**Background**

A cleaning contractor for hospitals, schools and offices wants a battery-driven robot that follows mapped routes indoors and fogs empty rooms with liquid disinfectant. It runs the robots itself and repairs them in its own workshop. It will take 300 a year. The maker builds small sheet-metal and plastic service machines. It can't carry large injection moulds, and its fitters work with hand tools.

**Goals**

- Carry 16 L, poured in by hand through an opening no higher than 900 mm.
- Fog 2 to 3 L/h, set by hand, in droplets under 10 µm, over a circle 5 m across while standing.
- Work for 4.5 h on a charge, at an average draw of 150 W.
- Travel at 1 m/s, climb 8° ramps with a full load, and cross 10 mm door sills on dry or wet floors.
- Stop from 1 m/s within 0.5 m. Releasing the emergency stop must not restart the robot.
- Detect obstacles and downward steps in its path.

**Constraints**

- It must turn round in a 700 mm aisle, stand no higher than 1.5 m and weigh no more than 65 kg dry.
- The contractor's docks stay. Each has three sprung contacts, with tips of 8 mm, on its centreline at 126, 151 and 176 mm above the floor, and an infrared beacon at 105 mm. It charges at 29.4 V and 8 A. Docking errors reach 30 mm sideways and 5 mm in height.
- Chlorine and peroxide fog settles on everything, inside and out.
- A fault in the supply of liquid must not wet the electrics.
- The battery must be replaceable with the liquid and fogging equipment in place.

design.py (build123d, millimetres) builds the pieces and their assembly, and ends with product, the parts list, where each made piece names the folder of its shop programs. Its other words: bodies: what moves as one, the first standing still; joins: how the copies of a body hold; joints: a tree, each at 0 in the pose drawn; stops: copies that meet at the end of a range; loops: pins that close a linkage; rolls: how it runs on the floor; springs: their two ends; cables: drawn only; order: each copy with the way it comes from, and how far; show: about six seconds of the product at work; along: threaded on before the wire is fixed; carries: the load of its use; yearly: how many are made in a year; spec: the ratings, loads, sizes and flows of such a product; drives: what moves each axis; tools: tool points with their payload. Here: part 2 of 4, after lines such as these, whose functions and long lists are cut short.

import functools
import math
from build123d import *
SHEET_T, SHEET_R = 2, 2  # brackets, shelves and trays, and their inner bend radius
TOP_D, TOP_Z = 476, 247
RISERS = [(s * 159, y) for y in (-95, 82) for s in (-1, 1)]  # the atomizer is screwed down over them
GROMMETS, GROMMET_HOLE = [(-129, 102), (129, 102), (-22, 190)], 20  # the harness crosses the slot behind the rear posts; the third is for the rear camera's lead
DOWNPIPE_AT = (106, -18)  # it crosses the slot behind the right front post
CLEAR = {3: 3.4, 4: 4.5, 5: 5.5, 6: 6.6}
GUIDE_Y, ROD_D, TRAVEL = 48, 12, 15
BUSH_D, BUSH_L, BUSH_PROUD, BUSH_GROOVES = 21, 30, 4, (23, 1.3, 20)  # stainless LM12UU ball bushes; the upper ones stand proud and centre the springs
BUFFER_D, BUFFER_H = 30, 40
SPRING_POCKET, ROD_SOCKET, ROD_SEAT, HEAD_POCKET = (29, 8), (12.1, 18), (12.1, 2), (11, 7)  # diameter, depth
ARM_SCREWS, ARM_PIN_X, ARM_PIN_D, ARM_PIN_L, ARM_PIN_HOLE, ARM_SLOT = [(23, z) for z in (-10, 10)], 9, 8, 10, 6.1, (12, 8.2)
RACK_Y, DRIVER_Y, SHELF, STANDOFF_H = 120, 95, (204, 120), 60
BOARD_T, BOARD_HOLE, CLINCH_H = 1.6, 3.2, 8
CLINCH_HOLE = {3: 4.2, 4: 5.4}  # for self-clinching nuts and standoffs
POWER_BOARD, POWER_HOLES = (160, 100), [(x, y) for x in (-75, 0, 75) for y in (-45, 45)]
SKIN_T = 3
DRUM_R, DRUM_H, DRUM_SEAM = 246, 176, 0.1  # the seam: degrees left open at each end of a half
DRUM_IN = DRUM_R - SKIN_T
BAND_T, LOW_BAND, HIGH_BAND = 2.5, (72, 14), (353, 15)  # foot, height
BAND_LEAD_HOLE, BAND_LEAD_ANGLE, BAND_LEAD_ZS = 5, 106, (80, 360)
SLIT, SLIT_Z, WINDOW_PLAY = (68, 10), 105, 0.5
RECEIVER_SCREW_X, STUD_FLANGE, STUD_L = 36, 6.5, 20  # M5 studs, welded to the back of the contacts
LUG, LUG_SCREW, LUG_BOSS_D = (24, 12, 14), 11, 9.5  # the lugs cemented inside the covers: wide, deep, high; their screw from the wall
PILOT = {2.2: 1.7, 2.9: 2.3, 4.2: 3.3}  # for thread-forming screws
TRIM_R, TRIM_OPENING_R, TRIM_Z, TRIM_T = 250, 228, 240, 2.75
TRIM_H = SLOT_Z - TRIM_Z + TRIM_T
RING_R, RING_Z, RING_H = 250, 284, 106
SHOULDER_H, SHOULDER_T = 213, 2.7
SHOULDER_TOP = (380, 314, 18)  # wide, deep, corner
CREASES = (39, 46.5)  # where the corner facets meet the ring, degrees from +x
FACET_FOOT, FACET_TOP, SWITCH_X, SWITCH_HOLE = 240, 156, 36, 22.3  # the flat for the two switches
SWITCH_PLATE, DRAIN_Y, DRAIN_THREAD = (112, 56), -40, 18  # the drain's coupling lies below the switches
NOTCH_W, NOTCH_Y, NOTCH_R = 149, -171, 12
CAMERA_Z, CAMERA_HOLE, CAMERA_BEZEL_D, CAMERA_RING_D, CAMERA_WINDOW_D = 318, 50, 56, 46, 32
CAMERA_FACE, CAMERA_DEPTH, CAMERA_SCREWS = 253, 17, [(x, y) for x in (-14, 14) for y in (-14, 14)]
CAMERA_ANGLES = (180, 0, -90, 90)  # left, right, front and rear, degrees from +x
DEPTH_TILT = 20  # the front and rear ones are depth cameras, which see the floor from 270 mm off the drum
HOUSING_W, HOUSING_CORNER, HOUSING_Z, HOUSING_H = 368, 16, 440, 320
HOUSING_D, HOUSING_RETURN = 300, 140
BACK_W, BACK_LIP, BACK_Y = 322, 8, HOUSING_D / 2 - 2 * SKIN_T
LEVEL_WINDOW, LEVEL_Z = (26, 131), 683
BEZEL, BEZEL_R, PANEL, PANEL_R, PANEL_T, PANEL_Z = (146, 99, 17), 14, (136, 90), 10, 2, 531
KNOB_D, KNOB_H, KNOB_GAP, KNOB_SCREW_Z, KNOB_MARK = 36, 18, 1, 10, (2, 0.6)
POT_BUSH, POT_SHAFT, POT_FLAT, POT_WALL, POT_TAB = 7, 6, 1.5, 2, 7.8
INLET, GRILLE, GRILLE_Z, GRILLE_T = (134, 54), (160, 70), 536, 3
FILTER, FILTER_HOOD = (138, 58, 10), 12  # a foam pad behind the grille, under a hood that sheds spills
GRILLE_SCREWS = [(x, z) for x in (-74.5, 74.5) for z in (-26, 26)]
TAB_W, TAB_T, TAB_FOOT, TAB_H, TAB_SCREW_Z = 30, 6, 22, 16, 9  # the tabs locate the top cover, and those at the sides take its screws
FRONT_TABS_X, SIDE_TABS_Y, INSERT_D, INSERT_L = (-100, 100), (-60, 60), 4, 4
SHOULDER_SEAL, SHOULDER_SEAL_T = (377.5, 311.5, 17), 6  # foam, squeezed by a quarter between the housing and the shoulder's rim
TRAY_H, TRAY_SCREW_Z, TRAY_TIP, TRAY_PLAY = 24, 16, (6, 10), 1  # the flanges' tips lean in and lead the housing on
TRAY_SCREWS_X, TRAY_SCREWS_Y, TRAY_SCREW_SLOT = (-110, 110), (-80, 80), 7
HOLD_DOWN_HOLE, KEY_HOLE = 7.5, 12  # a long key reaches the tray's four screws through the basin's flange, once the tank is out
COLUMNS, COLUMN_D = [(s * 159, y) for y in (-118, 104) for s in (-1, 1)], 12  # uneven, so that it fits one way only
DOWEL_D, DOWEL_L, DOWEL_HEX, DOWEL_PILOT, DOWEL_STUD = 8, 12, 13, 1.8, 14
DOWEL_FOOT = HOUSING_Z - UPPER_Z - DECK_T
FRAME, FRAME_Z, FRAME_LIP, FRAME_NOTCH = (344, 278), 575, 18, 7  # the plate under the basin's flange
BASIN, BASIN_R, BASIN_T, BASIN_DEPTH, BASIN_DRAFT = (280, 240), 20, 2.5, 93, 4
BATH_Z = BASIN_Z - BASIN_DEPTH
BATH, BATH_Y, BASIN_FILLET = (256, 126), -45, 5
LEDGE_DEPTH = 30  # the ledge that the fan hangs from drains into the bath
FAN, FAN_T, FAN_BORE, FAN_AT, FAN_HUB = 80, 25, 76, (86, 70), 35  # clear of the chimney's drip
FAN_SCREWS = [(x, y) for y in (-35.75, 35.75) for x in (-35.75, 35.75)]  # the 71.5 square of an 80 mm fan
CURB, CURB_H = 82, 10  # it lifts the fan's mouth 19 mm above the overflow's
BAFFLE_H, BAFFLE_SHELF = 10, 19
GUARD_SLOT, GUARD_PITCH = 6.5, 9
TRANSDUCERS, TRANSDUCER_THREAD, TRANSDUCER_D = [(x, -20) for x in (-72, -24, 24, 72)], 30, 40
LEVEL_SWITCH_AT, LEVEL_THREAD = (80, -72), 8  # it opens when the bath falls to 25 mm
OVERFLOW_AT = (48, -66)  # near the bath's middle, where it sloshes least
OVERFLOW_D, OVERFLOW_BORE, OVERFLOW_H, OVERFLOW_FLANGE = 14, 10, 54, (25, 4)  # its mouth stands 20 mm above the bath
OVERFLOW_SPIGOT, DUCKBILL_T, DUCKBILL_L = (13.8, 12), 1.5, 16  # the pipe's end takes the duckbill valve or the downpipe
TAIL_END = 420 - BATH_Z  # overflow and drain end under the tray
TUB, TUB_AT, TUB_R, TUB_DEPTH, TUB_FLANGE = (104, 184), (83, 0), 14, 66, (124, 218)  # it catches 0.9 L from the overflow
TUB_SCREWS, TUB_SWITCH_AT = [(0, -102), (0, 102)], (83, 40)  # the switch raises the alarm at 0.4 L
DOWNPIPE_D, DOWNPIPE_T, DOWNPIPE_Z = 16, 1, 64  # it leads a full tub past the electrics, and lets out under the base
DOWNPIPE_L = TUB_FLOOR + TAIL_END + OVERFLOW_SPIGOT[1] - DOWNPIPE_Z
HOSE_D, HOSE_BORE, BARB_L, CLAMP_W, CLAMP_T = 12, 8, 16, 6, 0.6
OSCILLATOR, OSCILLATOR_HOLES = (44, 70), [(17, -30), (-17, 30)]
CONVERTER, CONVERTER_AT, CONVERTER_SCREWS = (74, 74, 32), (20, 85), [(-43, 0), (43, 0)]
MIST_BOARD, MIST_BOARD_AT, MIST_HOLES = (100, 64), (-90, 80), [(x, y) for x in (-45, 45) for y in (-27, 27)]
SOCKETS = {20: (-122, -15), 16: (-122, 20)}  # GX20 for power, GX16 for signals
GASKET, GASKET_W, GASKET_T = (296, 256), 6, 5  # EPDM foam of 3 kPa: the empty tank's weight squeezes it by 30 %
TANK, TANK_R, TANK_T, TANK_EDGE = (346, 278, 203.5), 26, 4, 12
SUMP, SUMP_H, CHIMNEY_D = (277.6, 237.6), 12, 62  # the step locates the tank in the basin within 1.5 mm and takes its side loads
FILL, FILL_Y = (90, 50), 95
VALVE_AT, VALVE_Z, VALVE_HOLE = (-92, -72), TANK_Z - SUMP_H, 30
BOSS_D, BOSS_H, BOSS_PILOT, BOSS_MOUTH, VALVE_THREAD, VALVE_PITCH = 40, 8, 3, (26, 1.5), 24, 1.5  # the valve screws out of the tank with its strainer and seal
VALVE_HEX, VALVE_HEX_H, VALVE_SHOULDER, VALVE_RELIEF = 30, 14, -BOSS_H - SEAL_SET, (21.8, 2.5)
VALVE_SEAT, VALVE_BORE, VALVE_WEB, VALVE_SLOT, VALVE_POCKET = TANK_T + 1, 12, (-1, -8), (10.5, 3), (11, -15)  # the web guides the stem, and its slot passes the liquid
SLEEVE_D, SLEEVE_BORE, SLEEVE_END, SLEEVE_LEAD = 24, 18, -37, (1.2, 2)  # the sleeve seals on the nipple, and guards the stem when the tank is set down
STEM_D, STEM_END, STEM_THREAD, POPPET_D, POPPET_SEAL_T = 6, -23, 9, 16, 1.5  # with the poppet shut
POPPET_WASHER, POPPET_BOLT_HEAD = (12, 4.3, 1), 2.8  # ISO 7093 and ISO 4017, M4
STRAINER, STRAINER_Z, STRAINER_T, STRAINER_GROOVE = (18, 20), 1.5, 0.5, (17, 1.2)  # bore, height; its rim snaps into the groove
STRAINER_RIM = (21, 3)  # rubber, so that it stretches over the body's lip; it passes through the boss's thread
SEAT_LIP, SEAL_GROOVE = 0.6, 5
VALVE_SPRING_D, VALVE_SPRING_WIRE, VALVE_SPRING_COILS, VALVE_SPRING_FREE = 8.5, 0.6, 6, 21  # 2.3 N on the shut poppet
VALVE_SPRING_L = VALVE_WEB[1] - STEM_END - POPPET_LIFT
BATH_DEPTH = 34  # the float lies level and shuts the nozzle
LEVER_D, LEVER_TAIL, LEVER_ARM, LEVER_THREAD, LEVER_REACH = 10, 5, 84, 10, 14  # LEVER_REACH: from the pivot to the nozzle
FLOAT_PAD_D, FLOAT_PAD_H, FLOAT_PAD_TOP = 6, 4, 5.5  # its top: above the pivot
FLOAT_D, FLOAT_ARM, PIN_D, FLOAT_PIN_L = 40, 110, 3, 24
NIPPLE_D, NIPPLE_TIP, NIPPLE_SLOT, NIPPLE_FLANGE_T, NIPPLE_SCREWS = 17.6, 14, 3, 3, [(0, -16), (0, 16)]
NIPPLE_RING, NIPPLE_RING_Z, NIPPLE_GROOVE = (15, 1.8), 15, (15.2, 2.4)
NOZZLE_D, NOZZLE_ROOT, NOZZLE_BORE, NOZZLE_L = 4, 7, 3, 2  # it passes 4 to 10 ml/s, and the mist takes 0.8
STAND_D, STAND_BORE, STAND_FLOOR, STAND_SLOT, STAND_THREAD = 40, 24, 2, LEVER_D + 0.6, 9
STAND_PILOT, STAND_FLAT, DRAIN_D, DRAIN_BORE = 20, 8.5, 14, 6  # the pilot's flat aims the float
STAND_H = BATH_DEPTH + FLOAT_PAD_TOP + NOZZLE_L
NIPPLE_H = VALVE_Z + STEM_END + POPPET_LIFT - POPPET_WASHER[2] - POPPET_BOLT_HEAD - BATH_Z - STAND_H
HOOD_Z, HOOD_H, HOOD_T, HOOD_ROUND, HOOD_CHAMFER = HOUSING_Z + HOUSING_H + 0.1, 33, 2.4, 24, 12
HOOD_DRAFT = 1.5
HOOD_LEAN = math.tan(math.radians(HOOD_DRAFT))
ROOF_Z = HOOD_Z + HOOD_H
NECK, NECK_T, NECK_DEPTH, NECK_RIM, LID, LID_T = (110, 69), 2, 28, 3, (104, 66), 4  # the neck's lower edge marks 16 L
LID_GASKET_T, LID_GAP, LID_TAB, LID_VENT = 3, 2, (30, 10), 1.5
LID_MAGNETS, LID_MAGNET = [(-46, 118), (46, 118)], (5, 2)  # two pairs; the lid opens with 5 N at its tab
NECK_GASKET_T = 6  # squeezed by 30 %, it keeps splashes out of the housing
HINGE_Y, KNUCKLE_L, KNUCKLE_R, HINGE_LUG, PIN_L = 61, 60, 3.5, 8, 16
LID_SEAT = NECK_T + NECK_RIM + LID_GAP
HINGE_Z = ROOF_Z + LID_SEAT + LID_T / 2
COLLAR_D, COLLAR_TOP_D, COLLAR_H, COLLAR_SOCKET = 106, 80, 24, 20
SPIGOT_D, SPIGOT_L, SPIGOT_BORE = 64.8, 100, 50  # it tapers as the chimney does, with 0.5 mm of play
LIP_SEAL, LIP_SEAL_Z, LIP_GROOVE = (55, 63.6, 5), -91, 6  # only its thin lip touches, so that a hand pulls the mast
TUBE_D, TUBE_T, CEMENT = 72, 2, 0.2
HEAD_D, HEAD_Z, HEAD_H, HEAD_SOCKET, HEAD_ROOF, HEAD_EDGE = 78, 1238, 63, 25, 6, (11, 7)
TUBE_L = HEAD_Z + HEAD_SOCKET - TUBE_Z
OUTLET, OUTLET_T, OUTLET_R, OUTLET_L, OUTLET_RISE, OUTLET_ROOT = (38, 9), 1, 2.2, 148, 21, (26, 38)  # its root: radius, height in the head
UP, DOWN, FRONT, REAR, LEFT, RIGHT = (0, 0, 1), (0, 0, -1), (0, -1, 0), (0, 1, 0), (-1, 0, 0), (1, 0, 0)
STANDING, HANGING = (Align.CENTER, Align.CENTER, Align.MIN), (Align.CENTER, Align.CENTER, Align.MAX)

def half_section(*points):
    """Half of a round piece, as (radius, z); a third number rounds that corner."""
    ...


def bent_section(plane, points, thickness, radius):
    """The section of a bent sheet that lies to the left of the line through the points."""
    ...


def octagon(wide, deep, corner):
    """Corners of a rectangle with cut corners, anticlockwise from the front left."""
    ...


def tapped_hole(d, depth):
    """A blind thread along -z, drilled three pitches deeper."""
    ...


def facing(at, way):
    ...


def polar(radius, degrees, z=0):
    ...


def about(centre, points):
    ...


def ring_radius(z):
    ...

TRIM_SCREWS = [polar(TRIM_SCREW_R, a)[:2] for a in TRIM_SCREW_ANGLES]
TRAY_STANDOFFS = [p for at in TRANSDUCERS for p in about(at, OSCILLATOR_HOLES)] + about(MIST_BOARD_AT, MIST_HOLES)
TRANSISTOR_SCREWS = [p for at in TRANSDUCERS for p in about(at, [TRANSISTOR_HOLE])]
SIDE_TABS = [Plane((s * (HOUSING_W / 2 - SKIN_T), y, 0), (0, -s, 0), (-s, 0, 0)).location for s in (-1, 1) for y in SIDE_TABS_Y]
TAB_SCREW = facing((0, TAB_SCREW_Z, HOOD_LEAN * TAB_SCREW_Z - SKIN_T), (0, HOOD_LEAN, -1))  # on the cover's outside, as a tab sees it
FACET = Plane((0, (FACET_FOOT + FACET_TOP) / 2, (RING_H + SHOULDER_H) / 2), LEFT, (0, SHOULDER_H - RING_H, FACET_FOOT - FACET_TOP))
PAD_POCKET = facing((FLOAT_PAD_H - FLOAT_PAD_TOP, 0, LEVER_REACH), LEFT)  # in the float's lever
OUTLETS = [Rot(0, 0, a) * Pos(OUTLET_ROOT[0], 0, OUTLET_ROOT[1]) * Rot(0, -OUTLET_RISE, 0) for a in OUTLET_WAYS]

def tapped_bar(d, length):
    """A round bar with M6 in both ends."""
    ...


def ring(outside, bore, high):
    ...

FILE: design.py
def make_hatch_lug():
    wide, deep, high = LUG
    with BuildPart() as lug:
        Box(deep, wide, high, align=(Align.MAX, Align.CENTER, Align.MIN))
        with Locations((-DRUM_IN, 0)):
            Cylinder(DRUM_IN, high, align=STANDING, mode=Mode.INTERSECT)
        with Locations(facing((0, 0, high / 2), RIGHT)):
            Hole(PILOT[4.2] / 2)
    return lug.part


def trim_body(inset, below=0):
    """The drum's rim as a solid, or the room inside it."""
    with BuildPart() as body:
        revolve(half_section((0, -below), (TRIM_R - inset + below / 20, -below), (TRIM_R - inset - 0.5 + inset / 25, 11 - 0.8 * inset, 6 - inset), (TOP_D / 2 + 1 - inset / 6, TRIM_H - inset), (0, TRIM_H - inset)), Axis.Z)
    return body.part


def make_drum_rim():
    with BuildPart() as rim:
        add(trim_body(0))
        add(trim_body(TRIM_T, 5), mode=Mode.SUBTRACT)
        Hole(TRIM_OPENING_R)
        with Locations(*TRIM_SCREWS):
            Hole(CLEAR[3] / 2)
    return rim.part


def shoulder_body(inset, below=0, above=0):
    """The upper ring and the eight facets that lead from it to the housing, or the room inside them."""
    a, b = CREASES
    angles = [b - 180, -b, -a, a, b, 180 - b, 180 - a, 180 + a, 180 + b]
    wide, deep, corner = SHOULDER_TOP
    top, drop = octagon(wide - 2 * inset, deep - 2 * inset, corner - 0.6 * inset), inset / 3

    def circle(z):
        r = ring_radius(RING_Z + z) - inset
        return Wire([Edge.make_three_point_arc(polar(r, p, z), polar(r, (p + q) / 2, z), polar(r, q, z)) for p, q in zip(angles, angles[1:])])

    sections = [circle(-below), circle(RING_H - drop), Wire.make_polygon([(x, y, SHOULDER_H - drop) for x, y in top])]
    if above:
        sections.append(Wire.make_polygon([(0.98 * x, 0.97 * y, SHOULDER_H + above) for x, y in top]))
    with BuildPart() as body:
        add(Solid.make_loft(sections, ruled=True))
        split(bisect_by=FACET.offset(-inset), keep=Keep.BOTTOM)
    return body.part


def notch_outline():
    with BuildSketch() as notch:
        with Locations((0, NOTCH_Y)):
            RectangleRounded(NOTCH_W, 5 * NOTCH_R, NOTCH_R, align=(Align.CENTER, Align.MIN))
    return notch.sketch


def make_shoulder():
    with BuildPart() as shoulder:
        add(shoulder_body(0))
        add(shoulder_body(SHOULDER_T, 5, 5), mode=Mode.SUBTRACT)
        extrude(notch_outline(), 2 * SHOULDER_H, mode=Mode.SUBTRACT)  # room for the knob panel
        with Locations(*[facing(polar(RING_R, a, CAMERA_Z - RING_Z), polar(1, a)) for a in CAMERA_ANGLES]):
            Cylinder(CAMERA_HOLE / 2, 20, mode=Mode.SUBTRACT)
        with Locations(facing(polar(RING_R, BAND_LEAD_ANGLE, BAND_LEAD_ZS[1] - RING_Z), polar(1, BAND_LEAD_ANGLE))):
            Cylinder(BAND_LEAD_HOLE / 2, 20, mode=Mode.SUBTRACT)
        with Locations(FACET):
            with Locations((-SWITCH_X, 0), (SWITCH_X, 0)):
                Cylinder(SWITCH_HOLE / 2, 20, mode=Mode.SUBTRACT)
            with Locations((0, DRAIN_Y)):
                Cylinder(DRAIN_THREAD / 2 + 0.25, 20, mode=Mode.SUBTRACT)
    return shoulder.part


def make_switch_plate():
    """It doubles the shoulder's wall where a palm strikes the emergency stop, and under the drain's coupling."""
    with BuildPart() as plate:
        with BuildSketch():
            RectangleRounded(*SWITCH_PLATE, 8)
            with Locations((0, DRAIN_Y)):
                RectangleRounded(2 * DRAIN_THREAD + 4, 2 * DRAIN_THREAD + 4, 6)
                Circle(DRAIN_THREAD / 2 + 0.5, mode=Mode.SUBTRACT)
            with Locations((-SWITCH_X, 0), (SWITCH_X, 0)):
                Circle(SWITCH_HOLE / 2 + 0.25, mode=Mode.SUBTRACT)
        extrude(amount=SKIN_T)
    return plate.part


def make_low_band():
    with BuildPart() as band:
        section = half_section((DRUM_R, 0), (DRUM_R + BAND_T, 0, 2), (DRUM_R + BAND_T, LOW_BAND[1], 2), (DRUM_R, LOW_BAND[1]))
        revolve(section.rotate(Axis.Z, DRUM_SEAM), Axis.Z, 180 - 2 * DRUM_SEAM)
    return band.part


def make_high_band():
    z, high = HIGH_BAND
    foot, top = ring_radius(z), ring_radius(z + high)
    with BuildPart() as band:
        revolve(half_section((foot, 0), (foot + BAND_T, 0, 2), (top + BAND_T, high, 2), (top, high)), Axis.Z)
    return band.part


def camera_seat(tilt):
    """The face of a bezel that the camera's board is screwed to."""
    return Pos(0, 0, -CAMERA_DEPTH) * Rot(tilt, 0, 0)


def make_camera_bezel(tilt=0):
    """z runs outward from its face."""
    with BuildPart() as bezel:
        Cylinder(CAMERA_BEZEL_D / 2, 8, align=HANGING)
        fillet(bezel.edges().sort_by(Axis.Z)[-1], 2)
        with Locations(facing((0, 0, -CAMERA_FACE), REAR)):  # its back lies on the ring
            Cone(ring_radius(CAMERA_Z - 40), ring_radius(CAMERA_Z + 40), 80, mode=Mode.SUBTRACT)
        with Locations((0, 0, -SKIN_T)):
            Cylinder(CAMERA_HOLE / 2 - 0.3, 2 * CAMERA_DEPTH, align=HANGING)
        split(bisect_by=Plane(camera_seat(tilt)))
        Cylinder(CAMERA_RING_D / 2 + 0.2, SKIN_T, align=HANGING, mode=Mode.SUBTRACT)
        Hole(CAMERA_WINDOW_D / 2 - 3)
        with Locations(*[camera_seat(tilt) * Pos(at) for at in CAMERA_SCREWS]):
            Cylinder(PILOT[2.2] / 2, 7, align=STANDING, mode=Mode.SUBTRACT)
    return bezel.part


def make_depth_bezel():
    return make_camera_bezel(DEPTH_TILT)


def make_camera_ring():
    with BuildPart() as trim:
        r, out = CAMERA_WINDOW_D / 2 + 0.1, CAMERA_RING_D / 2
        revolve(half_section((r, 0), (out, 0), (out, SKIN_T), (out - 1, SKIN_T + 1), (r + 3, SKIN_T + 1), (r, SKIN_T - 0.5)), Axis.Z)
    return trim.part


def make_camera_window():
    with BuildPart() as window:
        Cylinder(CAMERA_WINDOW_D / 2, SKIN_T, align=STANDING)
    return window.part


# ---------------------------------------------------------------- atomizer
def tray_screws():
    """Where the housing's screws sit on its outside, and the way that each faces."""
    x, y, z = HOUSING_W / 2, HOUSING_D / 2, TRAY_SCREW_Z
    return ([((s * x, v, z), (s, 0, 0)) for s in (-1, 1) for v in TRAY_SCREWS_Y] + [((u, -y, z), FRONT) for u in TRAY_SCREWS_X] + [((u, BACK_Y + SKIN_T, z), REAR) for u in TRAY_SCREWS_X])


def make_atomizer_tray():
    x, front, back, (lean, rise) = HOUSING_W / 2 - SKIN_T - TRAY_PLAY, SKIN_T + TRAY_PLAY - HOUSING_D / 2, BACK_Y - TRAY_PLAY, TRAY_TIP
    inset = SHEET_T + SHEET_R + 2
    with BuildPart() as tray:
        with BuildSketch():
            with Locations((0, (front + back) / 2)):
                RectangleRounded(2 * (x - inset), back - front - 2 * inset, 10)
        extrude(amount=SHEET_T)
        for plane, a, b, screws in ((Plane.XZ, -x, x, TRAY_SCREWS_Y), (Plane.YZ, front, back, TRAY_SCREWS_X)):
            path = [(a + lean, TRAY_H + rise), (a, TRAY_H), (a, 0), (b, 0), (b, TRAY_H), (b - lean, TRAY_H + rise)]
            extrude(bent_section(plane, path, SHEET_T, SHEET_R), max(screws) + 20, both=True)
        for d, places in ((DOWEL_D, COLUMNS), (HOLD_DOWN_HOLE, RISERS), (CLINCH_HOLE[3], TRAY_STANDOFFS + TRANSISTOR_SCREWS), (CLINCH_HOLE[4], about(CONVERTER_AT, CONVERTER_SCREWS)),
                          (DRAIN_D + 4, [VALVE_AT]), (OVERFLOW_D + 4, [OVERFLOW_AT]), *[(d + 0.2, [at]) for d, at in SOCKETS.items()]):
            with Locations(*places):
                Hole(d / 2)
        with Locations(*[facing(at, way) for at, way in tray_screws()]):
            Cylinder(CLINCH_HOLE[3] / 2, 16, mode=Mode.SUBTRACT)
    return tray.part


def make_dowel():
    r = DOWEL_D / 2
    with BuildPart() as dowel:
        with BuildSketch():
            RegularPolygon(DOWEL_HEX / 2, 6, major_radius=False)
        extrude(amount=DOWEL_FOOT)
        revolve(half_section((0, -DOWEL_L), (r - 1.5, -DOWEL_L), (r, 3 - DOWEL_L), (r, 0), (0, 0)), Axis.Z)
        pilot, tip = DOWEL_FOOT + DOWEL_PILOT, DOWEL_FOOT + DOWEL_STUD  # a pilot in the tray's drilled hole, then M6 with a relief
        revolve(half_section((0, DOWEL_FOOT), (r - 0.03, DOWEL_FOOT), (r - 0.03, pilot - 0.3), (r - 0.33, pilot), (2.3, pilot), (2.3, pilot + 2), (3, pilot + 2), (3, tip - 0.7), (2.3, tip), (0, tip)), Axis.Z)
    return dowel.part


def make_column():
    return tapped_bar(COLUMN_D, FRAME_Z - HOUSING_Z - SHEET_T)


def make_basin_frame():
    """It carries the basin; its four edges are bent down to stiffen it."""
    with BuildPart() as frame:
        for plane, (span, length) in ((Plane.XZ, FRAME), (Plane.YZ, FRAME[::-1])):
            edge = span / 2
            extrude(bent_section(plane, [(edge, -FRAME_LIP), (edge, SHEET_T), (-edge, SHEET_T), (-edge, -FRAME_LIP)], SHEET_T, SHEET_R), length / 2 - FRAME_NOTCH, both=True)
        with BuildSketch():
            RectangleRounded(BASIN[0] + 2 * BASIN_T + 1, BASIN[1] + 2 * BASIN_T + 1, BASIN_R + BASIN_T)
        extrude(amount=SHEET_T, mode=Mode.SUBTRACT)
        with Locations(*COLUMNS):
            Hole(CLEAR[6] / 2)
        with Locations(*RISERS):
            Hole(KEY_HOLE / 2)
    return frame.part


def basin_body(grow):
    """The room in the basin, or with a wall's growth its outside. z = 0 is the top of the flange."""
    with BuildPart() as bath:
        with BuildSketch(Plane((0, BATH_Y, -LEDGE_DEPTH))):
            RectangleRounded(BATH[0] + 2 * grow, BATH[1] + 2 * grow, BASIN_R + grow)
        extrude(amount=LEDGE_DEPTH - BASIN_DEPTH - grow, taper=BASIN_DRAFT)
        fillet(bath.edges().group_by(Axis.Z)[0], BASIN_FILLET + grow)
    with BuildPart() as body:
        with BuildSketch():
            RectangleRounded(BASIN[0] + 2 * grow, BASIN[1] + 2 * grow, BASIN_R + grow)
        extrude(amount=-LEDGE_DEPTH - grow, taper=BASIN_DRAFT)
        fillet(body.edges().group_by(Axis.Z)[0], BASIN_FILLET + grow)
        add(bath.part)
    return body.part


def stand_pilot(play):
    with BuildSketch() as pilot:
        Circle(STAND_PILOT / 2 + play)
        with Locations((STAND_FLAT + play, 0)):
            Rectangle(STAND_PILOT, STAND_PILOT, align=(Align.MIN, Align.CENTER), mode=Mode.SUBTRACT)
    return pilot.sketch


def make_basin():
    with BuildPart() as basin:
        Box(FRAME[0] - 6, FRAME[1] - 4, BASIN_T, align=HANGING)
        add(basin_body(BASIN_T))
        add(basin_body(0), mode=Mode.SUBTRACT)
        with Locations(*COLUMNS):  # the frame's screw heads locate it
            Hole(HEAD_POCKET[0] / 2)
        with Locations(*RISERS):
            Hole(KEY_HOLE / 2)
        with Locations(*TRANSDUCERS):
            Hole(TRANSDUCER_THREAD / 2 + 0.2)
        with Locations(LEVEL_SWITCH_AT):
            Hole(LEVEL_THREAD / 2 + 0.25)
        with Locations(OVERFLOW_AT):
            Hole(OVERFLOW_D / 2 + 0.1)
        extrude(stand_pilot(0.15).moved(Pos(VALVE_AT)), -2 * BASIN_DEPTH, mode=Mode.SUBTRACT)
        with Locations(FAN_AT):
            Hole(FAN_BORE / 2 - 1)
            with Locations(*FAN_SCREWS):
                Hole(CLEAR[4] / 2)
    return basin.part


def make_fan_curb():
    """It is cemented on the ledge, round the fan's opening and its screws."""
    with BuildPart() as curb:
        with BuildSketch():
            RectangleRounded(CURB, CURB, 5)
        extrude(amount=CURB_H)
        Hole(FAN_BORE / 2 - 1)
        with Locations(*FAN_SCREWS):
            Hole(CLEAR[4] / 2)
    return curb.part


def make_baffle():
    """Its wall keeps the fan's air out of the chimney and sends it over the bath. Its slotted foot keeps fingers out of the fan, and reaches over the bath's edge against slosh."""
    wall = -CURB / 2 - 2 * SHEET_T
    with BuildPart() as baffle:
        extrude(bent_section(Plane.XZ.offset(-CURB / 2), [(wall, BAFFLE_H), (wall, 0), (CURB / 2, 0)], SHEET_T, SHEET_R), CURB + BAFFLE_SHELF, dir=FRONT)
        with BuildSketch():
            for x in range(-3 * GUARD_PITCH, 4 * GUARD_PITCH, GUARD_PITCH):
                with Locations((x, 0)):
                    SlotOverall(2 * math.sqrt((FAN_BORE / 2 - 1) ** 2 - x ** 2), GUARD_SLOT, rotation=90)
        extrude(amount=SHEET_T, mode=Mode.SUBTRACT)
        with Locations(*FAN_SCREWS):
            Hole(CLEAR[4] / 2)
    return baffle.part


def make_overflow_pipe():
    """One stands in the bath and one in the catch tub; z = 0 is the floor, to which its flange is cemented. It passes five times what the open nozzle does."""
    r, bore, (flange, thick), spigot, step = OVERFLOW_D / 2, OVERFLOW_BORE / 2, OVERFLOW_FLANGE, OVERFLOW_SPIGOT[0] / 2, TAIL_END + OVERFLOW_SPIGOT[1]
    with BuildPart() as pipe:
        revolve(half_section((bore, TAIL_END), (spigot - 1, TAIL_END), (spigot, TAIL_END + 1), (spigot, step), (r, step + 1), (r, 0), (flange / 2, 0), (flange / 2, thick), (r, thick),
                             (r, OVERFLOW_H), (bore, OVERFLOW_H)), Axis.Z)
    return pipe.part


def tub_body(grow):
    """The room in the catch tub, or with a wall's growth its outside. z = 0 is the top of the flange."""
    with BuildPart() as body:
        with BuildSketch():
            RectangleRounded(TUB[0] + 2 * grow, TUB[1] + 2 * grow, TUB_R + grow)
        extrude(amount=-TUB_DEPTH - grow, taper=BASIN_DRAFT)
        fillet(body.edges().group_by(Axis.Z)[0], BASIN_FILLET + grow)
    return body.part


def make_catch_tub():
    """It hangs in the upper deck, open under the overflow, so that the atomizer lifts off freely."""
    with BuildPart() as tub:
        Box(*TUB_FLANGE, BASIN_T, align=HANGING)
        add(tub_body(BASIN_T))
        add(tub_body(0), mode=Mode.SUBTRACT)
        with Locations(*TUB_SCREWS):
            Hole(CLEAR[4] / 2)
        for d, at in ((LEVEL_THREAD + 0.5, TUB_SWITCH_AT), (OVERFLOW_D + 0.2, DOWNPIPE_AT)):
            with Locations(Vector(at) - Vector(TUB_AT)):
                Hole(d / 2)
    return tub.part


def make_downpipe():
    return ring(DOWNPIPE_D, DOWNPIPE_D - 2 * DOWNPIPE_T, DOWNPIPE_L)


def foam_frame(size, corner, thick):
    with BuildPart() as gasket:
        with BuildSketch():
            RectangleRounded(*size, corner + GASKET_W)
            RectangleRounded(size[0] - 2 * GASKET_W, size[1] - 2 * GASKET_W, corner, mode=Mode.SUBTRACT)
        extrude(amount=thick)
    return gasket.part


def make_basin_gasket():
    return foam_frame(GASKET, BASIN_R + 2, GASKET_T)


def make_neck_gasket():
    return foam_frame([side + 4 + 2 * GASKET_W for side in FILL], FILL[1] / 2, NECK_GASKET_T)


def make_lid_gasket():
    return foam_frame([side + 2 * (GASKET_W - NECK_T) for side in FILL], FILL[1] / 2 - NECK_T - 0.5, LID_GASKET_T)


def make_shoulder_seal():
    """It goes round the housing from one side of the knob panel to the other."""
    with BuildPart() as seal:
        with BuildSketch():
            Polygon(*octagon(*SHOULDER_SEAL), align=None)
            with BuildSketch(mode=Mode.SUBTRACT) as housing:
                Polygon(*octagon(HOUSING_W, HOUSING_D, HOUSING_CORNER), align=None)
                fillet(housing.vertices(), 2 * SKIN_T)
                with Locations((0, HOUSING_D / 2)):
                    Rectangle(2 * HOUSING_RETURN, 2 * SKIN_T, mode=Mode.SUBTRACT)
            with Locations((0, -HOUSING_D / 2)):
                Rectangle(BEZEL[0], 4 * SHOULDER_SEAL_T, mode=Mode.SUBTRACT)
        extrude(amount=SHOULDER_SEAL_T)
    return seal.part


def make_housing():
    outline = octagon(HOUSING_W, HOUSING_D, HOUSING_CORNER)
    path = [(-HOUSING_RETURN, HOUSING_D / 2), *outline[5:], *outline[:5], (HOUSING_RETURN, HOUSING_D / 2)]
    with BuildPart() as housing:
        extrude(bent_section(Plane.XY, path, SKIN_T, SKIN_T), HOUSING_H, dir=UP)
        with BuildSketch(Plane.XZ):
            with Locations((0, LEVEL_Z - HOUSING_Z)):
                SlotOverall(LEVEL_WINDOW[1] + WINDOW_PLAY / 2, LEVEL_WINDOW[0] + WINDOW_PLAY / 2, rotation=90)
            with Locations((0, PANEL_Z - HOUSING_Z - 12)):  # the potentiometer and its lead come out through here
                SlotOverall(54, 28, rotation=90)
        extrude(amount=HOUSING_D, mode=Mode.SUBTRACT)
        with BuildSketch(*[Plane(at, Vector(UP).cross(Vector(way)), way) for at, way in tray_screws()[:6]]):
            SlotOverall(TRAY_SCREW_SLOT, CLEAR[3])
        extrude(amount=2 * SKIN_T, both=True, mode=Mode.SUBTRACT)
    return housing.part


def make_housing_back():
    """Flat: its y is the robot's z."""
    with BuildPart() as back:
        with BuildSketch():
            RectangleRounded(BACK_W, HOUSING_H + BACK_LIP, 3, align=(Align.CENTER, Align.MIN))
            with Locations((0, GRILLE_Z - HOUSING_Z)):
                RectangleRounded(*INLET, 4, mode=Mode.SUBTRACT)
            with Locations(*[(x, TRAY_SCREW_Z) for x in TRAY_SCREWS_X]):
                SlotOverall(TRAY_SCREW_SLOT, CLEAR[3], mode=Mode.SUBTRACT)
        extrude(amount=SKIN_T)
    return back.part


def make_air_grille():
    with BuildPart() as grille:
        with BuildSketch():
            RectangleRounded(*GRILLE, 5)
            with GridLocations(44, 6.5, 3, 8):
                SlotOverall(40, 3.5, mode=Mode.SUBTRACT)
            with Locations(*GRILLE_SCREWS):
                Circle(CLEAR[3] / 2, mode=Mode.SUBTRACT)
        extrude(amount=GRILLE_T)
    return grille.part


def make_filter_frame():
    wide, high, deep = FILTER
    with BuildPart() as frame:
        with BuildSketch():
            RectangleRounded(*GRILLE, 5)
            RectangleRounded(wide, high, 4, mode=Mode.SUBTRACT)
        extrude(amount=deep)
        top = GRILLE[1] / 2
        with BuildSketch(Plane.YZ):  # the hood falls outward
            Polygon((top - SKIN_T, 0), (top + 7, 0), (top + 2.5, deep + FILTER_HOOD), (top + 0.5, deep + FILTER_HOOD), (top + 0.5, deep), (top - SKIN_T, deep), align=None)
        extrude(amount=GRILLE[0] / 2 + 2, both=True)
        with Locations(*GRILLE_SCREWS):
            Hole(PILOT[2.9] / 2)
    return frame.part


def make_air_filter():
    with BuildPart() as pad:
        with BuildSketch():
            RectangleRounded(*FILTER[:2], 4)
        extrude(amount=FILTER[2])
    return pad.part


def make_cover_tab():
    """y runs up from the seam, z in from the housing's wall. Its tip leads the cover on and the tank in."""
    seat, bend = HOOD_T - SKIN_T, TAB_H - 3
    with BuildPart() as tab:
        with BuildSketch(Plane.YZ):
            Polygon((-TAB_FOOT, 0), (0, 0), (0, seat), (bend, seat + HOOD_LEAN * bend), (TAB_H, 1.5), (TAB_H, TAB_T - 2), (TAB_H - 2, TAB_T), (2 - TAB_FOOT, TAB_T), (-TAB_FOOT, TAB_T - 2), align=None)
        extrude(amount=TAB_W / 2, both=True)
        with Locations(TAB_SCREW):
            Hole(INSERT_D / 2)
    return tab.part


def make_level_window():
    with BuildPart() as window:
        with BuildSketch():
            SlotOverall(LEVEL_WINDOW[1], LEVEL_WINDOW[0], rotation=90)
        extrude(amount=SKIN_T)
    return window.part


def make_panel_bezel():
    wide, high, deep = BEZEL
    with BuildPart() as bezel:
        with BuildSketch():
            RectangleRounded(wide, high, BEZEL_R)
        extrude(amount=deep)
        fillet(bezel.edges().group_by(Axis.Z)[-1], 2)
        with BuildSketch():
            RectangleRounded(wide - 6, high - 6, BEZEL_R - 3)
        extrude(amount=deep - PANEL_T - POT_WALL, mode=Mode.SUBTRACT)
        with BuildSketch(Plane.XY.offset(deep)):
            RectangleRounded(PANEL[0] + WINDOW_PLAY, PANEL[1] + WINDOW_PLAY, PANEL_R)
        extrude(amount=-PANEL_T, mode=Mode.SUBTRACT)
        Hole(POT_BUSH / 2 + 0.15)
        with Locations((POT_TAB, 0)):  # the tab that stops the potentiometer from turning
            Hole(1.5)
    return bezel.part


def make_knob_panel():
    with BuildPart() as panel:
        with BuildSketch():
            RectangleRounded(*PANEL, PANEL_R)
            Circle(7, mode=Mode.SUBTRACT)
        extrude(amount=PANEL_T)
    return panel.part


def make_knob():
    r = KNOB_D / 2
    with BuildPart() as knob:
        revolve(half_section((6, 0), (r, 0), (r, KNOB_H - 2), (r - 2, KNOB_H), (0, KNOB_H), (0, KNOB_H - 2.5), (POT_SHAFT / 2, KNOB_H - 2.5), (POT_SHAFT / 2, 3), (6, 3)), Axis.Z)
        with Locations(facing((0, 0, KNOB_SCREW_Z), REAR)):  # M4 set screw
            Cylinder(4 / 2, KNOB_D, align=STANDING, mode=Mode.SUBTRACT)
        with BuildSketch(Plane.XY.offset(KNOB_H)):  # the pointer
            with Locations((0, -r / 2 + 1)):
                SlotCenterToCenter(r - 6, KNOB_MARK[0], rotation=90)
        extrude(amount=-KNOB_MARK[1], mode=Mode.SUBTRACT)
    return knob.part

def bare_board(size, holes):
    with BuildPart() as board:
        Box(*size, BOARD_T, align=STANDING)
        with Locations(*holes):
            Hole(BOARD_HOLE / 2)
    return board.part


def make_power_board():
    return bare_board(POWER_BOARD, POWER_HOLES)


def make_mist_board():
    return bare_board(MIST_BOARD, MIST_HOLES)


def make_oscillator_board():
    return bare_board(OSCILLATOR, OSCILLATOR_HOLES)


# ---------------------------------------------------------------- tank and valve
@functools.cache
def tank_body(inset):
    """The tank as a solid, or the room inside it: 16 L under the fill neck."""
    wide, deep, high = TANK
    with BuildPart() as sump:
        with BuildSketch(Plane.XY.offset(inset + 1)):
            RectangleRounded(SUMP[0] - 1.85 * inset, SUMP[1] - 1.85 * inset, BASIN_R - inset + 2)
        extrude(amount=-SUMP_H - 1, taper=5)
        fillet(sump.edges().group_by(Axis.Z)[0], 6 - inset)
    with BuildPart() as body:
        with BuildSketch(Plane.XY.offset(high / 2)) as waist:
            RectangleRounded(wide - 2 * inset, deep - 2 * inset, TANK_R - inset)
        for way in (1, -1):
            extrude(waist.sketch, way * (high / 2 - inset), taper=1)
        fillet(body.edges().group_by(Axis.Z)[-1], TANK_EDGE - inset)
        fillet(body.edges().group_by(Axis.Z)[0], 7 - inset)
        add(sump.part)
        fillet([e for e in body.edges().filter_by_position(Axis.Z, inset - 0.01, inset + 0.01) if abs(e.center().X) < SUMP[0] / 2 and abs(e.center().Y) < SUMP[1] / 2], 1.5 + inset)
        r, lean, top, low = CHIMNEY_D / 2 + inset, math.tan(math.radians(1)), high - inset, inset - SUMP_H
        revolve(half_section((0, low), (r + lean * (high / 2 - low), low), (r, high / 2), (r + lean * (top - high / 2), top), (0, top)), Axis.Z, mode=Mode.SUBTRACT)
        fillet(body.edges().filter_by(GeomType.CIRCLE).filter_by(lambda e: r + 1 < e.radius < r + 3), 8 - inset)
    return body.part


def fill_outline(grow):
    with BuildSketch() as outline:
        with Locations((0, FILL_Y)):
            SlotOverall(FILL[0] + 2 * grow, FILL[1] + 2 * grow)
    return outline.sketch


def make_tank():
    with BuildPart() as tank:
        add(tank_body(0))
        add(tank_body(TANK_T), mode=Mode.SUBTRACT)
        extrude(fill_outline(1.5).moved(Pos(0, 0, TANK[2])), 2 * TANK_T, both=True, mode=Mode.SUBTRACT)
        with Locations((*VALVE_AT, -SUMP_H)):
            Cylinder(VALVE_HOLE / 2, 4 * TANK_T, mode=Mode.SUBTRACT)
    return tank.part


def make_valve_boss():
    """z = 0 is the underside of the tank, to which it is spin-welded. Its bore is M24 x 1.5."""
    r, pilot, bore = BOSS_D / 2, VALVE_HOLE / 2 - 0.1, VALVE_THREAD / 2
    mouth, start = BOSS_MOUTH[0] / 2, BOSS_MOUTH[1] - BOSS_H
    with BuildPart() as boss:
        revolve(half_section((bore, start), (mouth, start), (mouth, -BOSS_H), (r - 1, -BOSS_H), (r, 1 - BOSS_H), (r, 0), (pilot, 0), (pilot, BOSS_PILOT), (bore, BOSS_PILOT)), Axis.Z)
    return boss.part


def make_valve_body():
    """z = 0 is the underside of the tank. It screws into the boss until its flat seal is tight."""
    r, bore, guide, pocket, sleeve, inside = VALVE_THREAD / 2, VALVE_BORE / 2, STEM_D / 2 + 0.1, VALVE_POCKET[0] / 2, SLEEVE_D / 2, SLEEVE_BORE / 2
    groove, lip, step, relief, start = STRAINER_GROOVE[0] / 2, STRAINER_Z + STRAINER_GROOVE[1], STRAINER[0] / 2 - 0.1, VALVE_RELIEF[0] / 2, VALVE_SHOULDER + VALVE_RELIEF[1]
    with BuildPart() as body:
        with BuildSketch(Plane.XY.offset(VALVE_SHOULDER)):
            RegularPolygon(VALVE_HEX / 2, 6, major_radius=False)
            Circle(relief, mode=Mode.SUBTRACT)
        extrude(amount=-VALVE_HEX_H)
        revolve(half_section((inside + SLEEVE_LEAD[0], SLEEVE_END), (sleeve, SLEEVE_END), (sleeve, VALVE_SHOULDER), (relief, VALVE_SHOULDER), (relief, start), (r, start), (r, STRAINER_Z - 1),
                             (r - 1, STRAINER_Z), (groove, STRAINER_Z), (groove, lip), (step, lip), (step, lip + 0.5), (bore + SEAT_LIP, VALVE_SEAT), (bore, VALVE_SEAT), (bore, VALVE_WEB[0]),
                             (guide, VALVE_WEB[0]), (guide, VALVE_WEB[1]), (pocket, VALVE_WEB[1]), (pocket, VALVE_POCKET[1]), (inside, VALVE_POCKET[1]), (inside, SLEEVE_END + SLEEVE_LEAD[1])), Axis.Z)
        with BuildSketch(Plane.XY.offset(VALVE_WEB[0])):
            SlotOverall(*VALVE_SLOT)
        extrude(amount=VALVE_WEB[1] - VALVE_WEB[0], mode=Mode.SUBTRACT)
    return body.part


def make_poppet():
    """Its stem's end is tapped M4 for the bolt and washer that carry the spring."""
    r, head = STEM_D / 2, VALVE_SEAT + POPPET_SEAL_T - 0.2
    with BuildPart() as poppet:
        revolve(half_section((0, STEM_END), (r - 0.3, STEM_END), (r, STEM_END + 0.3), (r, head - POPPET_SEAL_T), (SEAL_GROOVE / 2, head - POPPET_SEAL_T), (SEAL_GROOVE / 2, head),
                             (POPPET_D / 2, head), (POPPET_D / 2, head + 3), (0, head + 3)), Axis.Z)
        with Locations(facing((0, 0, STEM_END), DOWN)):
            add(tapped_hole(4, STEM_THREAD), mode=Mode.SUBTRACT)
    return poppet.part


def make_valve_spring():
    return ring(VALVE_SPRING_D, VALVE_SPRING_D - 2 * VALVE_SPRING_WIRE, VALVE_SPRING_L)


def make_valve_nipple():
    """z = 0 is the top of the stand. Its tip lifts the tank's poppet, and the float's pad shuts the nozzle under it, so that the tank's height has no say in the bath's depth."""
    r, bore, root = NIPPLE_D / 2, NOZZLE_BORE / 2, NIPPLE_GROOVE[0] / 2
    low, high = NIPPLE_RING_Z - NIPPLE_GROOVE[1] / 2, NIPPLE_RING_Z + NIPPLE_GROOVE[1] / 2
    with BuildPart() as nipple:
        revolve(half_section((bore, -NOZZLE_L), (NOZZLE_D / 2, -NOZZLE_L), (NOZZLE_ROOT / 2, 0), (STAND_D / 2, 0), (STAND_D / 2, NIPPLE_FLANGE_T), (r, NIPPLE_FLANGE_T), (r, low), (root, low),
                             (root, high), (r, high), (r, NIPPLE_H - NIPPLE_SLOT), (NIPPLE_TIP / 2, NIPPLE_H), (bore, NIPPLE_H)), Axis.Z)
        with Locations((0, 0, NIPPLE_H)):  # the liquid passes under the poppet's bolt
            Box(NIPPLE_D, NIPPLE_SLOT, NIPPLE_SLOT, align=HANGING, mode=Mode.SUBTRACT)
        with Locations(*NIPPLE_SCREWS):
            Hole(CLEAR[3] / 2)
    return nipple.part


def make_valve_stand():
    """It carries the nipple, and the float's lever turns in it. Its tail passes through the bath's floor and is the drain."""
    r, bore, tail, barb, root = STAND_D / 2, STAND_BORE / 2, DRAIN_D / 2, HOSE_BORE / 2, TAIL_END + BARB_L
    with BuildPart() as stand:
        revolve(half_section((0, TAIL_END), (barb - 0.2, TAIL_END), (barb + 0.4, TAIL_END + 4), (barb + 0.4, root), (tail, root + 2), (tail, 0), (r, 0), (r, STAND_H),
                             (bore, STAND_H), (bore, STAND_FLOOR), (0, STAND_FLOOR)), Axis.Z)
        extrude(stand_pilot(0), -BASIN_T)
        Hole(DRAIN_BORE / 2)
        with Locations((0, 0, STAND_FLOOR)):  # for the lever and the liquid
            Box(2 * STAND_D, STAND_SLOT, STAND_H, align=STANDING, mode=Mode.SUBTRACT)
        with Locations(facing((-LEVER_REACH, 0, BATH_DEPTH), REAR)):
            Hole(PIN_D / 2 - 0.025)
        with Locations(*[(x, y, STAND_H) for x, y in NIPPLE_SCREWS]):
            add(tapped_hole(3, STAND_THREAD), mode=Mode.SUBTRACT)
    return stand.part


def make_float_lever():
    """z runs from the pivot toward the float, which screws onto M6."""
    r, tip = LEVER_D / 2, LEVER_ARM + LEVER_THREAD
    with BuildPart() as lever:
        revolve(half_section((0, -LEVER_TAIL), (r - 0.5, -LEVER_TAIL), (r, 0.5 - LEVER_TAIL), (r, LEVER_ARM), (2.3, LEVER_ARM), (2.3, LEVER_ARM + 2), (3, LEVER_ARM + 2), (3, tip - 0.7), (2.3, tip), (0, tip)), Axis.Z)
        with Locations(facing((0, 0, 0), REAR)):
            Hole(PIN_D / 2 + 0.1)
        with Locations(PAD_POCKET):
            Cylinder(FLOAT_PAD_D / 2, LEVER_D, align=STANDING, mode=Mode.SUBTRACT)
    return lever.part


# ---------------------------------------------------------------- top cover, tube and head
def hood_body(inset, below=0):
    """The top cover as a solid, or the room inside it."""
    x, y, top, cut = HOUSING_W / 2 - inset, HOUSING_D / 2 - inset, HOOD_H - inset, HOOD_CHAMFER - 0.6 * inset
    with BuildPart() as body:
        with BuildSketch(Plane.XY.offset(-below)) as plan:
            Polygon(*octagon(2 * (x + HOOD_LEAN * below), 2 * (y + HOOD_LEAN * below), HOUSING_CORNER - 0.6 * inset), align=None)
            fillet(plan.vertices(), 2 * SKIN_T - inset)
        extrude(amount=top + below, taper=HOOD_DRAFT)
        with BuildSketch(Plane.YZ):  # rounded at the front and the back
            with Locations((0, top + 0.1)):
                RectangleRounded(2 * y, 4 * HOOD_H, HOOD_ROUND - inset, align=(Align.CENTER, Align.MAX))
            Rectangle(4 * y, 4 * HOOD_H, align=(Align.CENTER, Align.MAX))
        extrude(amount=HOUSING_W, both=True, mode=Mode.INTERSECT)
        with BuildSketch(Plane.XZ):  # chamfered at the sides
            for s in (-1, 1):
                Polygon(*[(s * (x - cut - 5), top + 5), (s * (x + 5), top - cut - 5), (s * (x + 5), top + 5)][::s], align=None)
        extrude(amount=HOUSING_D, both=True, mode=Mode.SUBTRACT)
    return body.part


def make_top_cover():
    with BuildPart() as cover:
        add(hood_body(0))
        add(hood_body(HOOD_T, 5), mode=Mode.SUBTRACT)
        Hole(SPIGOT_D / 2 + 1)
        extrude(fill_outline(0.4), 2 * HOOD_H, mode=Mode.SUBTRACT)
        with Locations(*[tab * TAB_SCREW for tab in SIDE_TABS]):
            Cylinder(CLEAR[3] / 2 + 0.3, 4 * HOOD_T, mode=Mode.SUBTRACT)
    return cover.part


def make_fill_neck():
    d, high = LID_MAGNET
    with BuildPart() as neck:
        with BuildSketch():
            with Locations((0, HINGE_Y - 5)):
                RectangleRounded(*NECK, 6, align=(Align.CENTER, Align.MIN))
        extrude(amount=NECK_T)
        extrude(fill_outline(GASKET_W - NECK_T), NECK_T + NECK_RIM)
        extrude(fill_outline(0), -NECK_DEPTH)
        extrude(fill_outline(-NECK_T), 2 * NECK_DEPTH, both=True, mode=Mode.SUBTRACT)
        with Locations(*[(x, y, LID_SEAT) for x, y in LID_MAGNETS]):  # the lid stops on these two bosses
            Cylinder(d, LID_SEAT, align=HANGING)
            Cylinder(d / 2 + 0.1, high, align=HANGING, mode=Mode.SUBTRACT)
        for side in (-1, 1):
            with BuildSketch(Plane.YZ.offset(side * (KNUCKLE_L + HINGE_LUG + 0.6) / 2)):
                with Locations((HINGE_Y, HINGE_Z - ROOF_Z)):
                    Circle(KNUCKLE_R)
                    Rectangle(2 * KNUCKLE_R, HINGE_Z - ROOF_Z - 1, align=(Align.CENTER, Align.MAX))
                    Circle(PIN_D / 2 + 0.15, mode=Mode.SUBTRACT)
            extrude(amount=HINGE_LUG / 2, both=True)
    return neck.part


def make_fill_lid():
    """Its origin is the middle of the hinge."""
    with BuildPart() as lid:
        with BuildSketch():
            with Locations((0, 5)):
                RectangleRounded(LID[0], LID[1] - 5, 6, align=(Align.CENTER, Align.MIN))
            Rectangle(KNUCKLE_L, 6, align=(Align.CENTER, Align.MIN))
            with Locations((0, LID[1])):  # the finger tab stands out over the cover's rounded edge
                RectangleRounded(LID_TAB[0], 2 * LID_TAB[1], 5)
        extrude(amount=LID_T / 2, both=True)
        with Locations(facing((0, 0, 0), RIGHT)):
            Cylinder(KNUCKLE_R, KNUCKLE_L)
        with Locations(*[facing((s * KNUCKLE_L / 2, 0, 0), (s, 0, 0)) for s in (-1, 1)]):
            Cylinder(PIN_D / 2 + 0.05, PIN_L - HINGE_LUG + 1, align=HANGING, mode=Mode.SUBTRACT)
        with Locations(*[(x, y - HINGE_Y, -LID_T / 2) for x, y in LID_MAGNETS]):
            Cylinder(LID_MAGNET[0] / 2 + 0.1, LID_MAGNET[1], align=STANDING, mode=Mode.SUBTRACT)
        with Locations((0, FILL_Y - HINGE_Y)):
            Hole(LID_VENT / 2)
    return lid.part


def spigot_radius(z):
    return SPIGOT_D / 2 + z * math.tan(math.radians(1))


def make_collar():
    r, socket, groove, floor = COLLAR_D / 2, (TUBE_D + CEMENT) / 2, LIP_SEAL[0] / 2, COLLAR_H - COLLAR_SOCKET
    lead, low, high = 3 - SPIGOT_L, LIP_SEAL_Z - LIP_GROOVE / 2, LIP_SEAL_Z + LIP_GROOVE / 2
    with BuildPart() as collar:
        revolve(half_section((SPIGOT_BORE / 2, -SPIGOT_L), (spigot_radius(lead) - 1.5, -SPIGOT_L), (spigot_radius(lead), lead), (spigot_radius(low), low), (groove, low), (groove, high),
                             (spigot_radius(low), high), (spigot_radius(0), 0), (r, 0), (r, 13, 14), (COLLAR_TOP_D / 2, COLLAR_H), (socket + 0.5, COLLAR_H), (socket, COLLAR_H - 0.5), (socket, floor),
                             (TUBE_D / 2 - TUBE_T, floor), (SPIGOT_BORE / 2, floor - 14)), Axis.Z)
    return collar.part


def make_mist_tube():
    return ring(TUBE_D, TUBE_D - 2 * TUBE_T, TUBE_L)


def make_head():
    r, socket, bore = HEAD_D / 2, (TUBE_D + CEMENT) / 2, TUBE_D / 2 - TUBE_T
    with BuildPart() as head:
        revolve(half_section((socket + 0.5, 0), (r, 0), (r, HEAD_H - HEAD_EDGE[1], 5), (r - HEAD_EDGE[0], HEAD_H, 8), (0, HEAD_H), (0, HEAD_H - HEAD_ROOF), (bore - 6, HEAD_H - HEAD_ROOF),
                             (bore, HEAD_H - HEAD_ROOF - 4), (bore, HEAD_SOCKET), (socket, HEAD_SOCKET), (socket, 0.5)), Axis.Z)
        for place in OUTLETS:
            with BuildSketch(Plane(place * Plane.YZ.location).offset(-2)):
                RectangleRounded(OUTLET[0] + CEMENT, OUTLET[1] + CEMENT, OUTLET_R + CEMENT / 2)
            extrude(amount=r, mode=Mode.SUBTRACT)
    return head.part


def make_outlet():
    with BuildPart() as outlet:
        with BuildSketch(Plane.YZ):
            RectangleRounded(*OUTLET, OUTLET_R)
            RectangleRounded(OUTLET[0] - 2 * OUTLET_T, OUTLET[1] - 2 * OUTLET_T, OUTLET_R - OUTLET_T, mode=Mode.SUBTRACT)
        extrude(amount=OUTLET_L)
    return outlet.part


# ---------------------------------------------------------------- bought: fasteners
BUTTON_HEADS = {3: (5.7, 1.65, 2), 4: (7.6, 2.2, 2.5), 5: (9.5, 2.75, 3), 6: (10.5, 3.3, 4)}  # ISO 7380: diameter, height, key
PAN_HEADS = {2.2: (4.2, 1.8), 2.9: (5.5, 2.4), 4.2: (8, 3.5)}
NUTS = {3: (5.5, 2.4), 4: (7, 3.2), 5: (8, 4.7), 6: (10, 5.2)}  # ISO 4032: across flats, height
LOCK_NUT_H = {4: 5}  # ISO 10511
CLINCH_NUTS = {3: (6.3, 1.5), 4: (7.9, 2)}  # diameter, height


def socket_screw(d, length, head, top, key):
    """A shank along -z under the half section of its head, with a hexagon socket."""
    with BuildPart() as screw:
        revolve(half_section((0, -length), (0.4 * d, -length), (d / 2, 0.1 * d - length), *head, (0, top)), Axis.Z)
        with BuildSketch(Plane.XY.offset(top)):
            RegularPolygon(key / 2, 6, major_radius=False)
        extrude(amount=-0.4 * d, mode=Mode.SUBTRACT)
    return screw.part


def make_button_screw(d, length):
    across, high, key = BUTTON_HEADS[d]
    return socket_screw(d, length, [(d / 2, 0), (across / 2, 0), (across / 2, 0.15 * high), (0.42 * across, 0.6 * high), (0.65 * key, high)], high, key)


def make_cap_screw(length):
    return socket_screw(6, length, [(3, 0), (5, 0), (5, 5.5), (4.5, 6)], 6, 5)


def make_countersunk_screw(length):
    return socket_screw(6, length, [(3, -3.75), (6.72, -0.03), (6.72, 0)], 0, 4)


def make_set_screw(length):
    return socket_screw(4, length, [(2, 0)], 0, 2)


def make_tapping_screw(d, length):
    across, high = PAN_HEADS[d]
    with BuildPart() as screw:
        revolve(half_section((0, -length), (0.1 * d, -length), (d / 2, 0.8 * d - length), (d / 2, 0), (across / 2, 0), (across / 2, high, 0.5 * high), (0, high)), Axis.Z)
        with Locations((0, 0, high)):
            Box(0.55 * across, 0.12 * across, high, mode=Mode.SUBTRACT)
            Box(0.12 * across, 0.55 * across, high, mode=Mode.SUBTRACT)
    return screw.part


def make_nut(d, across=None, high=None):
    across, high = (across, high) if across else NUTS[d]
    with BuildPart() as nut:
        with BuildSketch():
            RegularPolygon(across / 2, 6, major_radius=False)
            Circle(d / 2, mode=Mode.SUBTRACT)
        extrude(amount=high)
    return nut.part


def make_lock_nut(d):
    across, high = NUTS[d]
    with BuildPart() as nut:
        add(make_nut(d))
        revolve(half_section((d / 2, high), (0.47 * across, high), (0.4 * across, LOCK_NUT_H[d]), (d / 2, LOCK_NUT_H[d])), Axis.Z)
    return nut.part


def make_clinch_nut(d):
    across, high = CLINCH_NUTS[d]
    with BuildPart() as nut:
        Cylinder(across / 2, high, align=STANDING)
        Cylinder(CLINCH_HOLE[d] / 2, 0.9, align=HANGING)
        Hole(d / 2)
    return nut.part


def make_pin(d, length):
    with BuildPart() as pin:
        Cylinder(d / 2, length, align=STANDING)
        chamfer(pin.edges().filter_by(GeomType.CIRCLE).sort_by(Axis.Z)[-1], 0.1 * d)
    return pin.part


def make_standoff(male, high=STANDOFF_H):
    with BuildPart() as standoff:
        Cylinder(5.9, high, align=STANDING)
        chamfer(standoff.edges().filter_by(GeomType.CIRCLE), 0.8)
        with BuildSketch():
            RegularPolygon(5, 6, major_radius=False, rotation=30)
        extrude(amount=high, mode=Mode.INTERSECT)
        if male:
            revolve(half_section((0, -10), (2.4, -10), (3, -9.4), (3, -1.5), (2.35, -1.5), (2.35, 0), (0, 0)), Axis.Z)
        else:
            Cylinder(3, 12, align=STANDING, mode=Mode.SUBTRACT)
        with Locations((0, 0, high)):
            Cylinder(3, 12, align=HANGING, mode=Mode.SUBTRACT)
    return standoff.part


def make_shoulder_screw():
    """ISO 7379; z = 0 is where its shoulder seats."""
    r, top = ARM_PIN_D / 2, ARM_PIN_L + 5.5
    return socket_screw(6, 11, [(3, -2.6), (2.3, -2.6), (2.3, 0), (r, 0), (r, ARM_PIN_L), (6.5, ARM_PIN_L), (6.5, top - 0.5), (6, top)], top, 4)


def make_hexagon_bolt(length):
    with BuildPart() as bolt:
        with BuildSketch():
            RegularPolygon(NUTS[4][0] / 2, 6, major_radius=False)
        extrude(amount=POPPET_BOLT_HEAD)
        Cylinder(4 / 2, length, align=HANGING)
    return bolt.part


def make_insert():
    with BuildPart() as insert:
        Cylinder(INSERT_D / 2, INSERT_L, align=HANGING)
        Hole(3 / 2)
    return insert.part


def make_weld_stud():
    with BuildPart() as stud:
        add(make_pin(5, STUD_L))
        Cylinder(STUD_FLANGE / 2, 1, align=STANDING)
    return stud.part


def duckbill_body(d, lips, end):
    """A round sleeve that ends in a wedge."""
    with BuildPart() as body:
        with BuildSketch(Plane.XZ):
            Polygon((-lips / 2, end), (lips / 2, end), (d / 2 + 0.5, 0), (d / 2 + 0.5, OVERFLOW_SPIGOT[1]), (-d / 2 - 0.5, OVERFLOW_SPIGOT[1]), (-d / 2 - 0.5, 0), align=None)
        extrude(amount=d, both=True)
        Cylinder(d / 2, 4 * DUCKBILL_L, mode=Mode.INTERSECT)
    return body.part


def make_duckbill():
    """z = 0 is the pipe's end. Its lips, drawn shut, keep the mist in; 50 mm of liquid open them."""
    bore = OVERFLOW_SPIGOT[0] - 0.4
    with BuildPart() as valve:
        add(duckbill_body(bore + 2 * DUCKBILL_T, DUCKBILL_T, -DUCKBILL_L))
        add(duckbill_body(bore, 0.2, 1 - DUCKBILL_L), mode=Mode.SUBTRACT)
    return valve.part


def make_o_ring(bore, cord):
    with BuildPart() as seal:
        Torus((bore + cord) / 2, cord / 2)
    return seal.part


def make_lip_seal():
    """Its lip points toward the mist below it."""
    bore, lip, half = (size / 2 for size in LIP_SEAL)
    with BuildPart() as seal:
        revolve(half_section((bore, -half), (bore + 1.2, -half), (bore + 1.2, 1.3), (lip - 2, 1.3), (lip - 0.8, -half), (lip, 0.3 - half), (lip - 1.4, half), (bore, half)), Axis.Z)
    return seal.part


def make_strainer():
    bore, high = STRAINER
    with BuildPart() as thimble:
        Cylinder(bore / 2 + STRAINER_T, high, align=STANDING)
        Cylinder(STRAINER_RIM[0] / 2, STRAINER_RIM[1], align=STANDING)
        Cylinder(STRAINER_GROOVE[0] / 2 + 0.05, high - STRAINER_T, align=STANDING, mode=Mode.SUBTRACT)
        with Locations((0, 0, 1)):  # above the rim's bead
            Cylinder(bore / 2, high - STRAINER_T - 1, align=STANDING, mode=Mode.SUBTRACT)
        with Locations((0, 0, 4)):
            with PolarLocations(bore / 2, 12):
                Box(3, 2, high - 7, align=STANDING, mode=Mode.SUBTRACT)
    return thimble.part


def make_drain_coupling():
    """z = 0 is the panel's outside. Its valve, drawn shut, opens when a hose is plugged in."""
    r, barb, root = DRAIN_THREAD / 2, HOSE_BORE / 2, -14
    with BuildPart() as coupling:
        revolve(half_section((0, 0), (DRAIN_BORE / 2, 0), (DRAIN_BORE / 2, root - BARB_L), (barb - 0.2, root - BARB_L), (barb + 0.4, root - BARB_L + 4), (barb + 0.4, root), (r, root), (r, 0),
                             (12, 0), (12, 14, 1.5), (6, 14), (6, 4), (0, 4)), Axis.Z)
        with Locations((0, 12, 10)):  # the thumb latch
            Box(14, 5, 6)
    return coupling.part


def make_drain_hose():
    """From the valve stand's barb to the coupling's, long enough for the atomizer to be lifted 150 mm."""
    start, end = (*VALVE_AT, BATH_Z + TAIL_END + BARB_L - 1), (DRAIN * Pos(0, 0, -15)).position
    low = end.Z - 55
    with BuildPart() as hose:
        with BuildLine() as path:
            way = end - DRAIN.position
            FilletPolyline(start, (*VALVE_AT, low), (30, -40, low), end + way * ((low - end.Z) / way.Z), end, radius=3 * HOSE_D)
        with BuildSketch(Plane(start, z_dir=DOWN)):
            Circle(HOSE_D / 2)
            Circle(HOSE_BORE / 2, mode=Mode.SUBTRACT)
        sweep(path=path.wire())
    return hose.part


def make_hose_clamp():
    with BuildPart() as clamp:
        Cylinder(HOSE_D / 2 + CLAMP_T, CLAMP_W)
        Box(HOSE_D / 2 + 3, 4, CLAMP_W, align=(Align.MIN, Align.CENTER, Align.CENTER))  # its ear
        Hole(HOSE_D / 2 - 0.2)
    return clamp.part


def make_snap_bush(panel):
    """It guards the harness in a hole; z = 0 is the panel's upper face."""
    r = GROMMET_HOLE / 2
    with BuildPart() as bush:
        revolve(half_section((r - 2, -panel - 3), (r - 0.6, -panel - 3), (r + 0.5, -panel - 0.5), (r + 0.5, -panel), (r, -panel), (r, 0), (r + 2.5, 0), (r + 2.5, 1.5, 0.8), (r - 2, 1.5, 0.6)), Axis.Z)
    return bush.part


def make_ball_bush():
    span, groove, root = BUSH_GROOVES
    with BuildPart() as bush:
        Cylinder(BUSH_D / 2, BUSH_L, align=STANDING)
        chamfer(bush.edges().filter_by(GeomType.CIRCLE), BUSH_D * 0.02)
        with Locations((0, 0, (BUSH_L - span) / 2), (0, 0, (BUSH_L + span) / 2 - groove)):  # grooves for retaining rings
            Cylinder(BUSH_D, groove, align=STANDING, mode=Mode.SUBTRACT)
            Cylinder(root / 2, groove, align=STANDING)
        with Locations((0, 0, 0), (0, 0, BUSH_L - BUSH_D * 0.03)):  # the end seals lie a little inside the sleeve
            Cylinder(BUSH_D * 0.3 + ROD_D * 0.2, BUSH_D * 0.03, align=STANDING, mode=Mode.SUBTRACT)
        Hole(ROD_D / 2 + 0.02)
    return bush.part


def make_buffer():
    with BuildPart() as buffer:
        Cylinder(BUFFER_D / 2, BUFFER_H, align=HANGING)
        fillet(buffer.edges().sort_by(Axis.Z)[0], 4)
        Cylinder(4, 12, align=STANDING)
    return buffer.part


def make_ring_terminal():
    with BuildPart() as terminal:
        with BuildSketch():
            Circle(5)
            Rectangle(12, 5, align=(Align.MIN, Align.CENTER))
            Circle(2.65, mode=Mode.SUBTRACT)
        extrude(amount=1)
        with Locations(facing((10, 0, 3), RIGHT)):
            Cylinder(3, 12, align=STANDING)
    return terminal.part
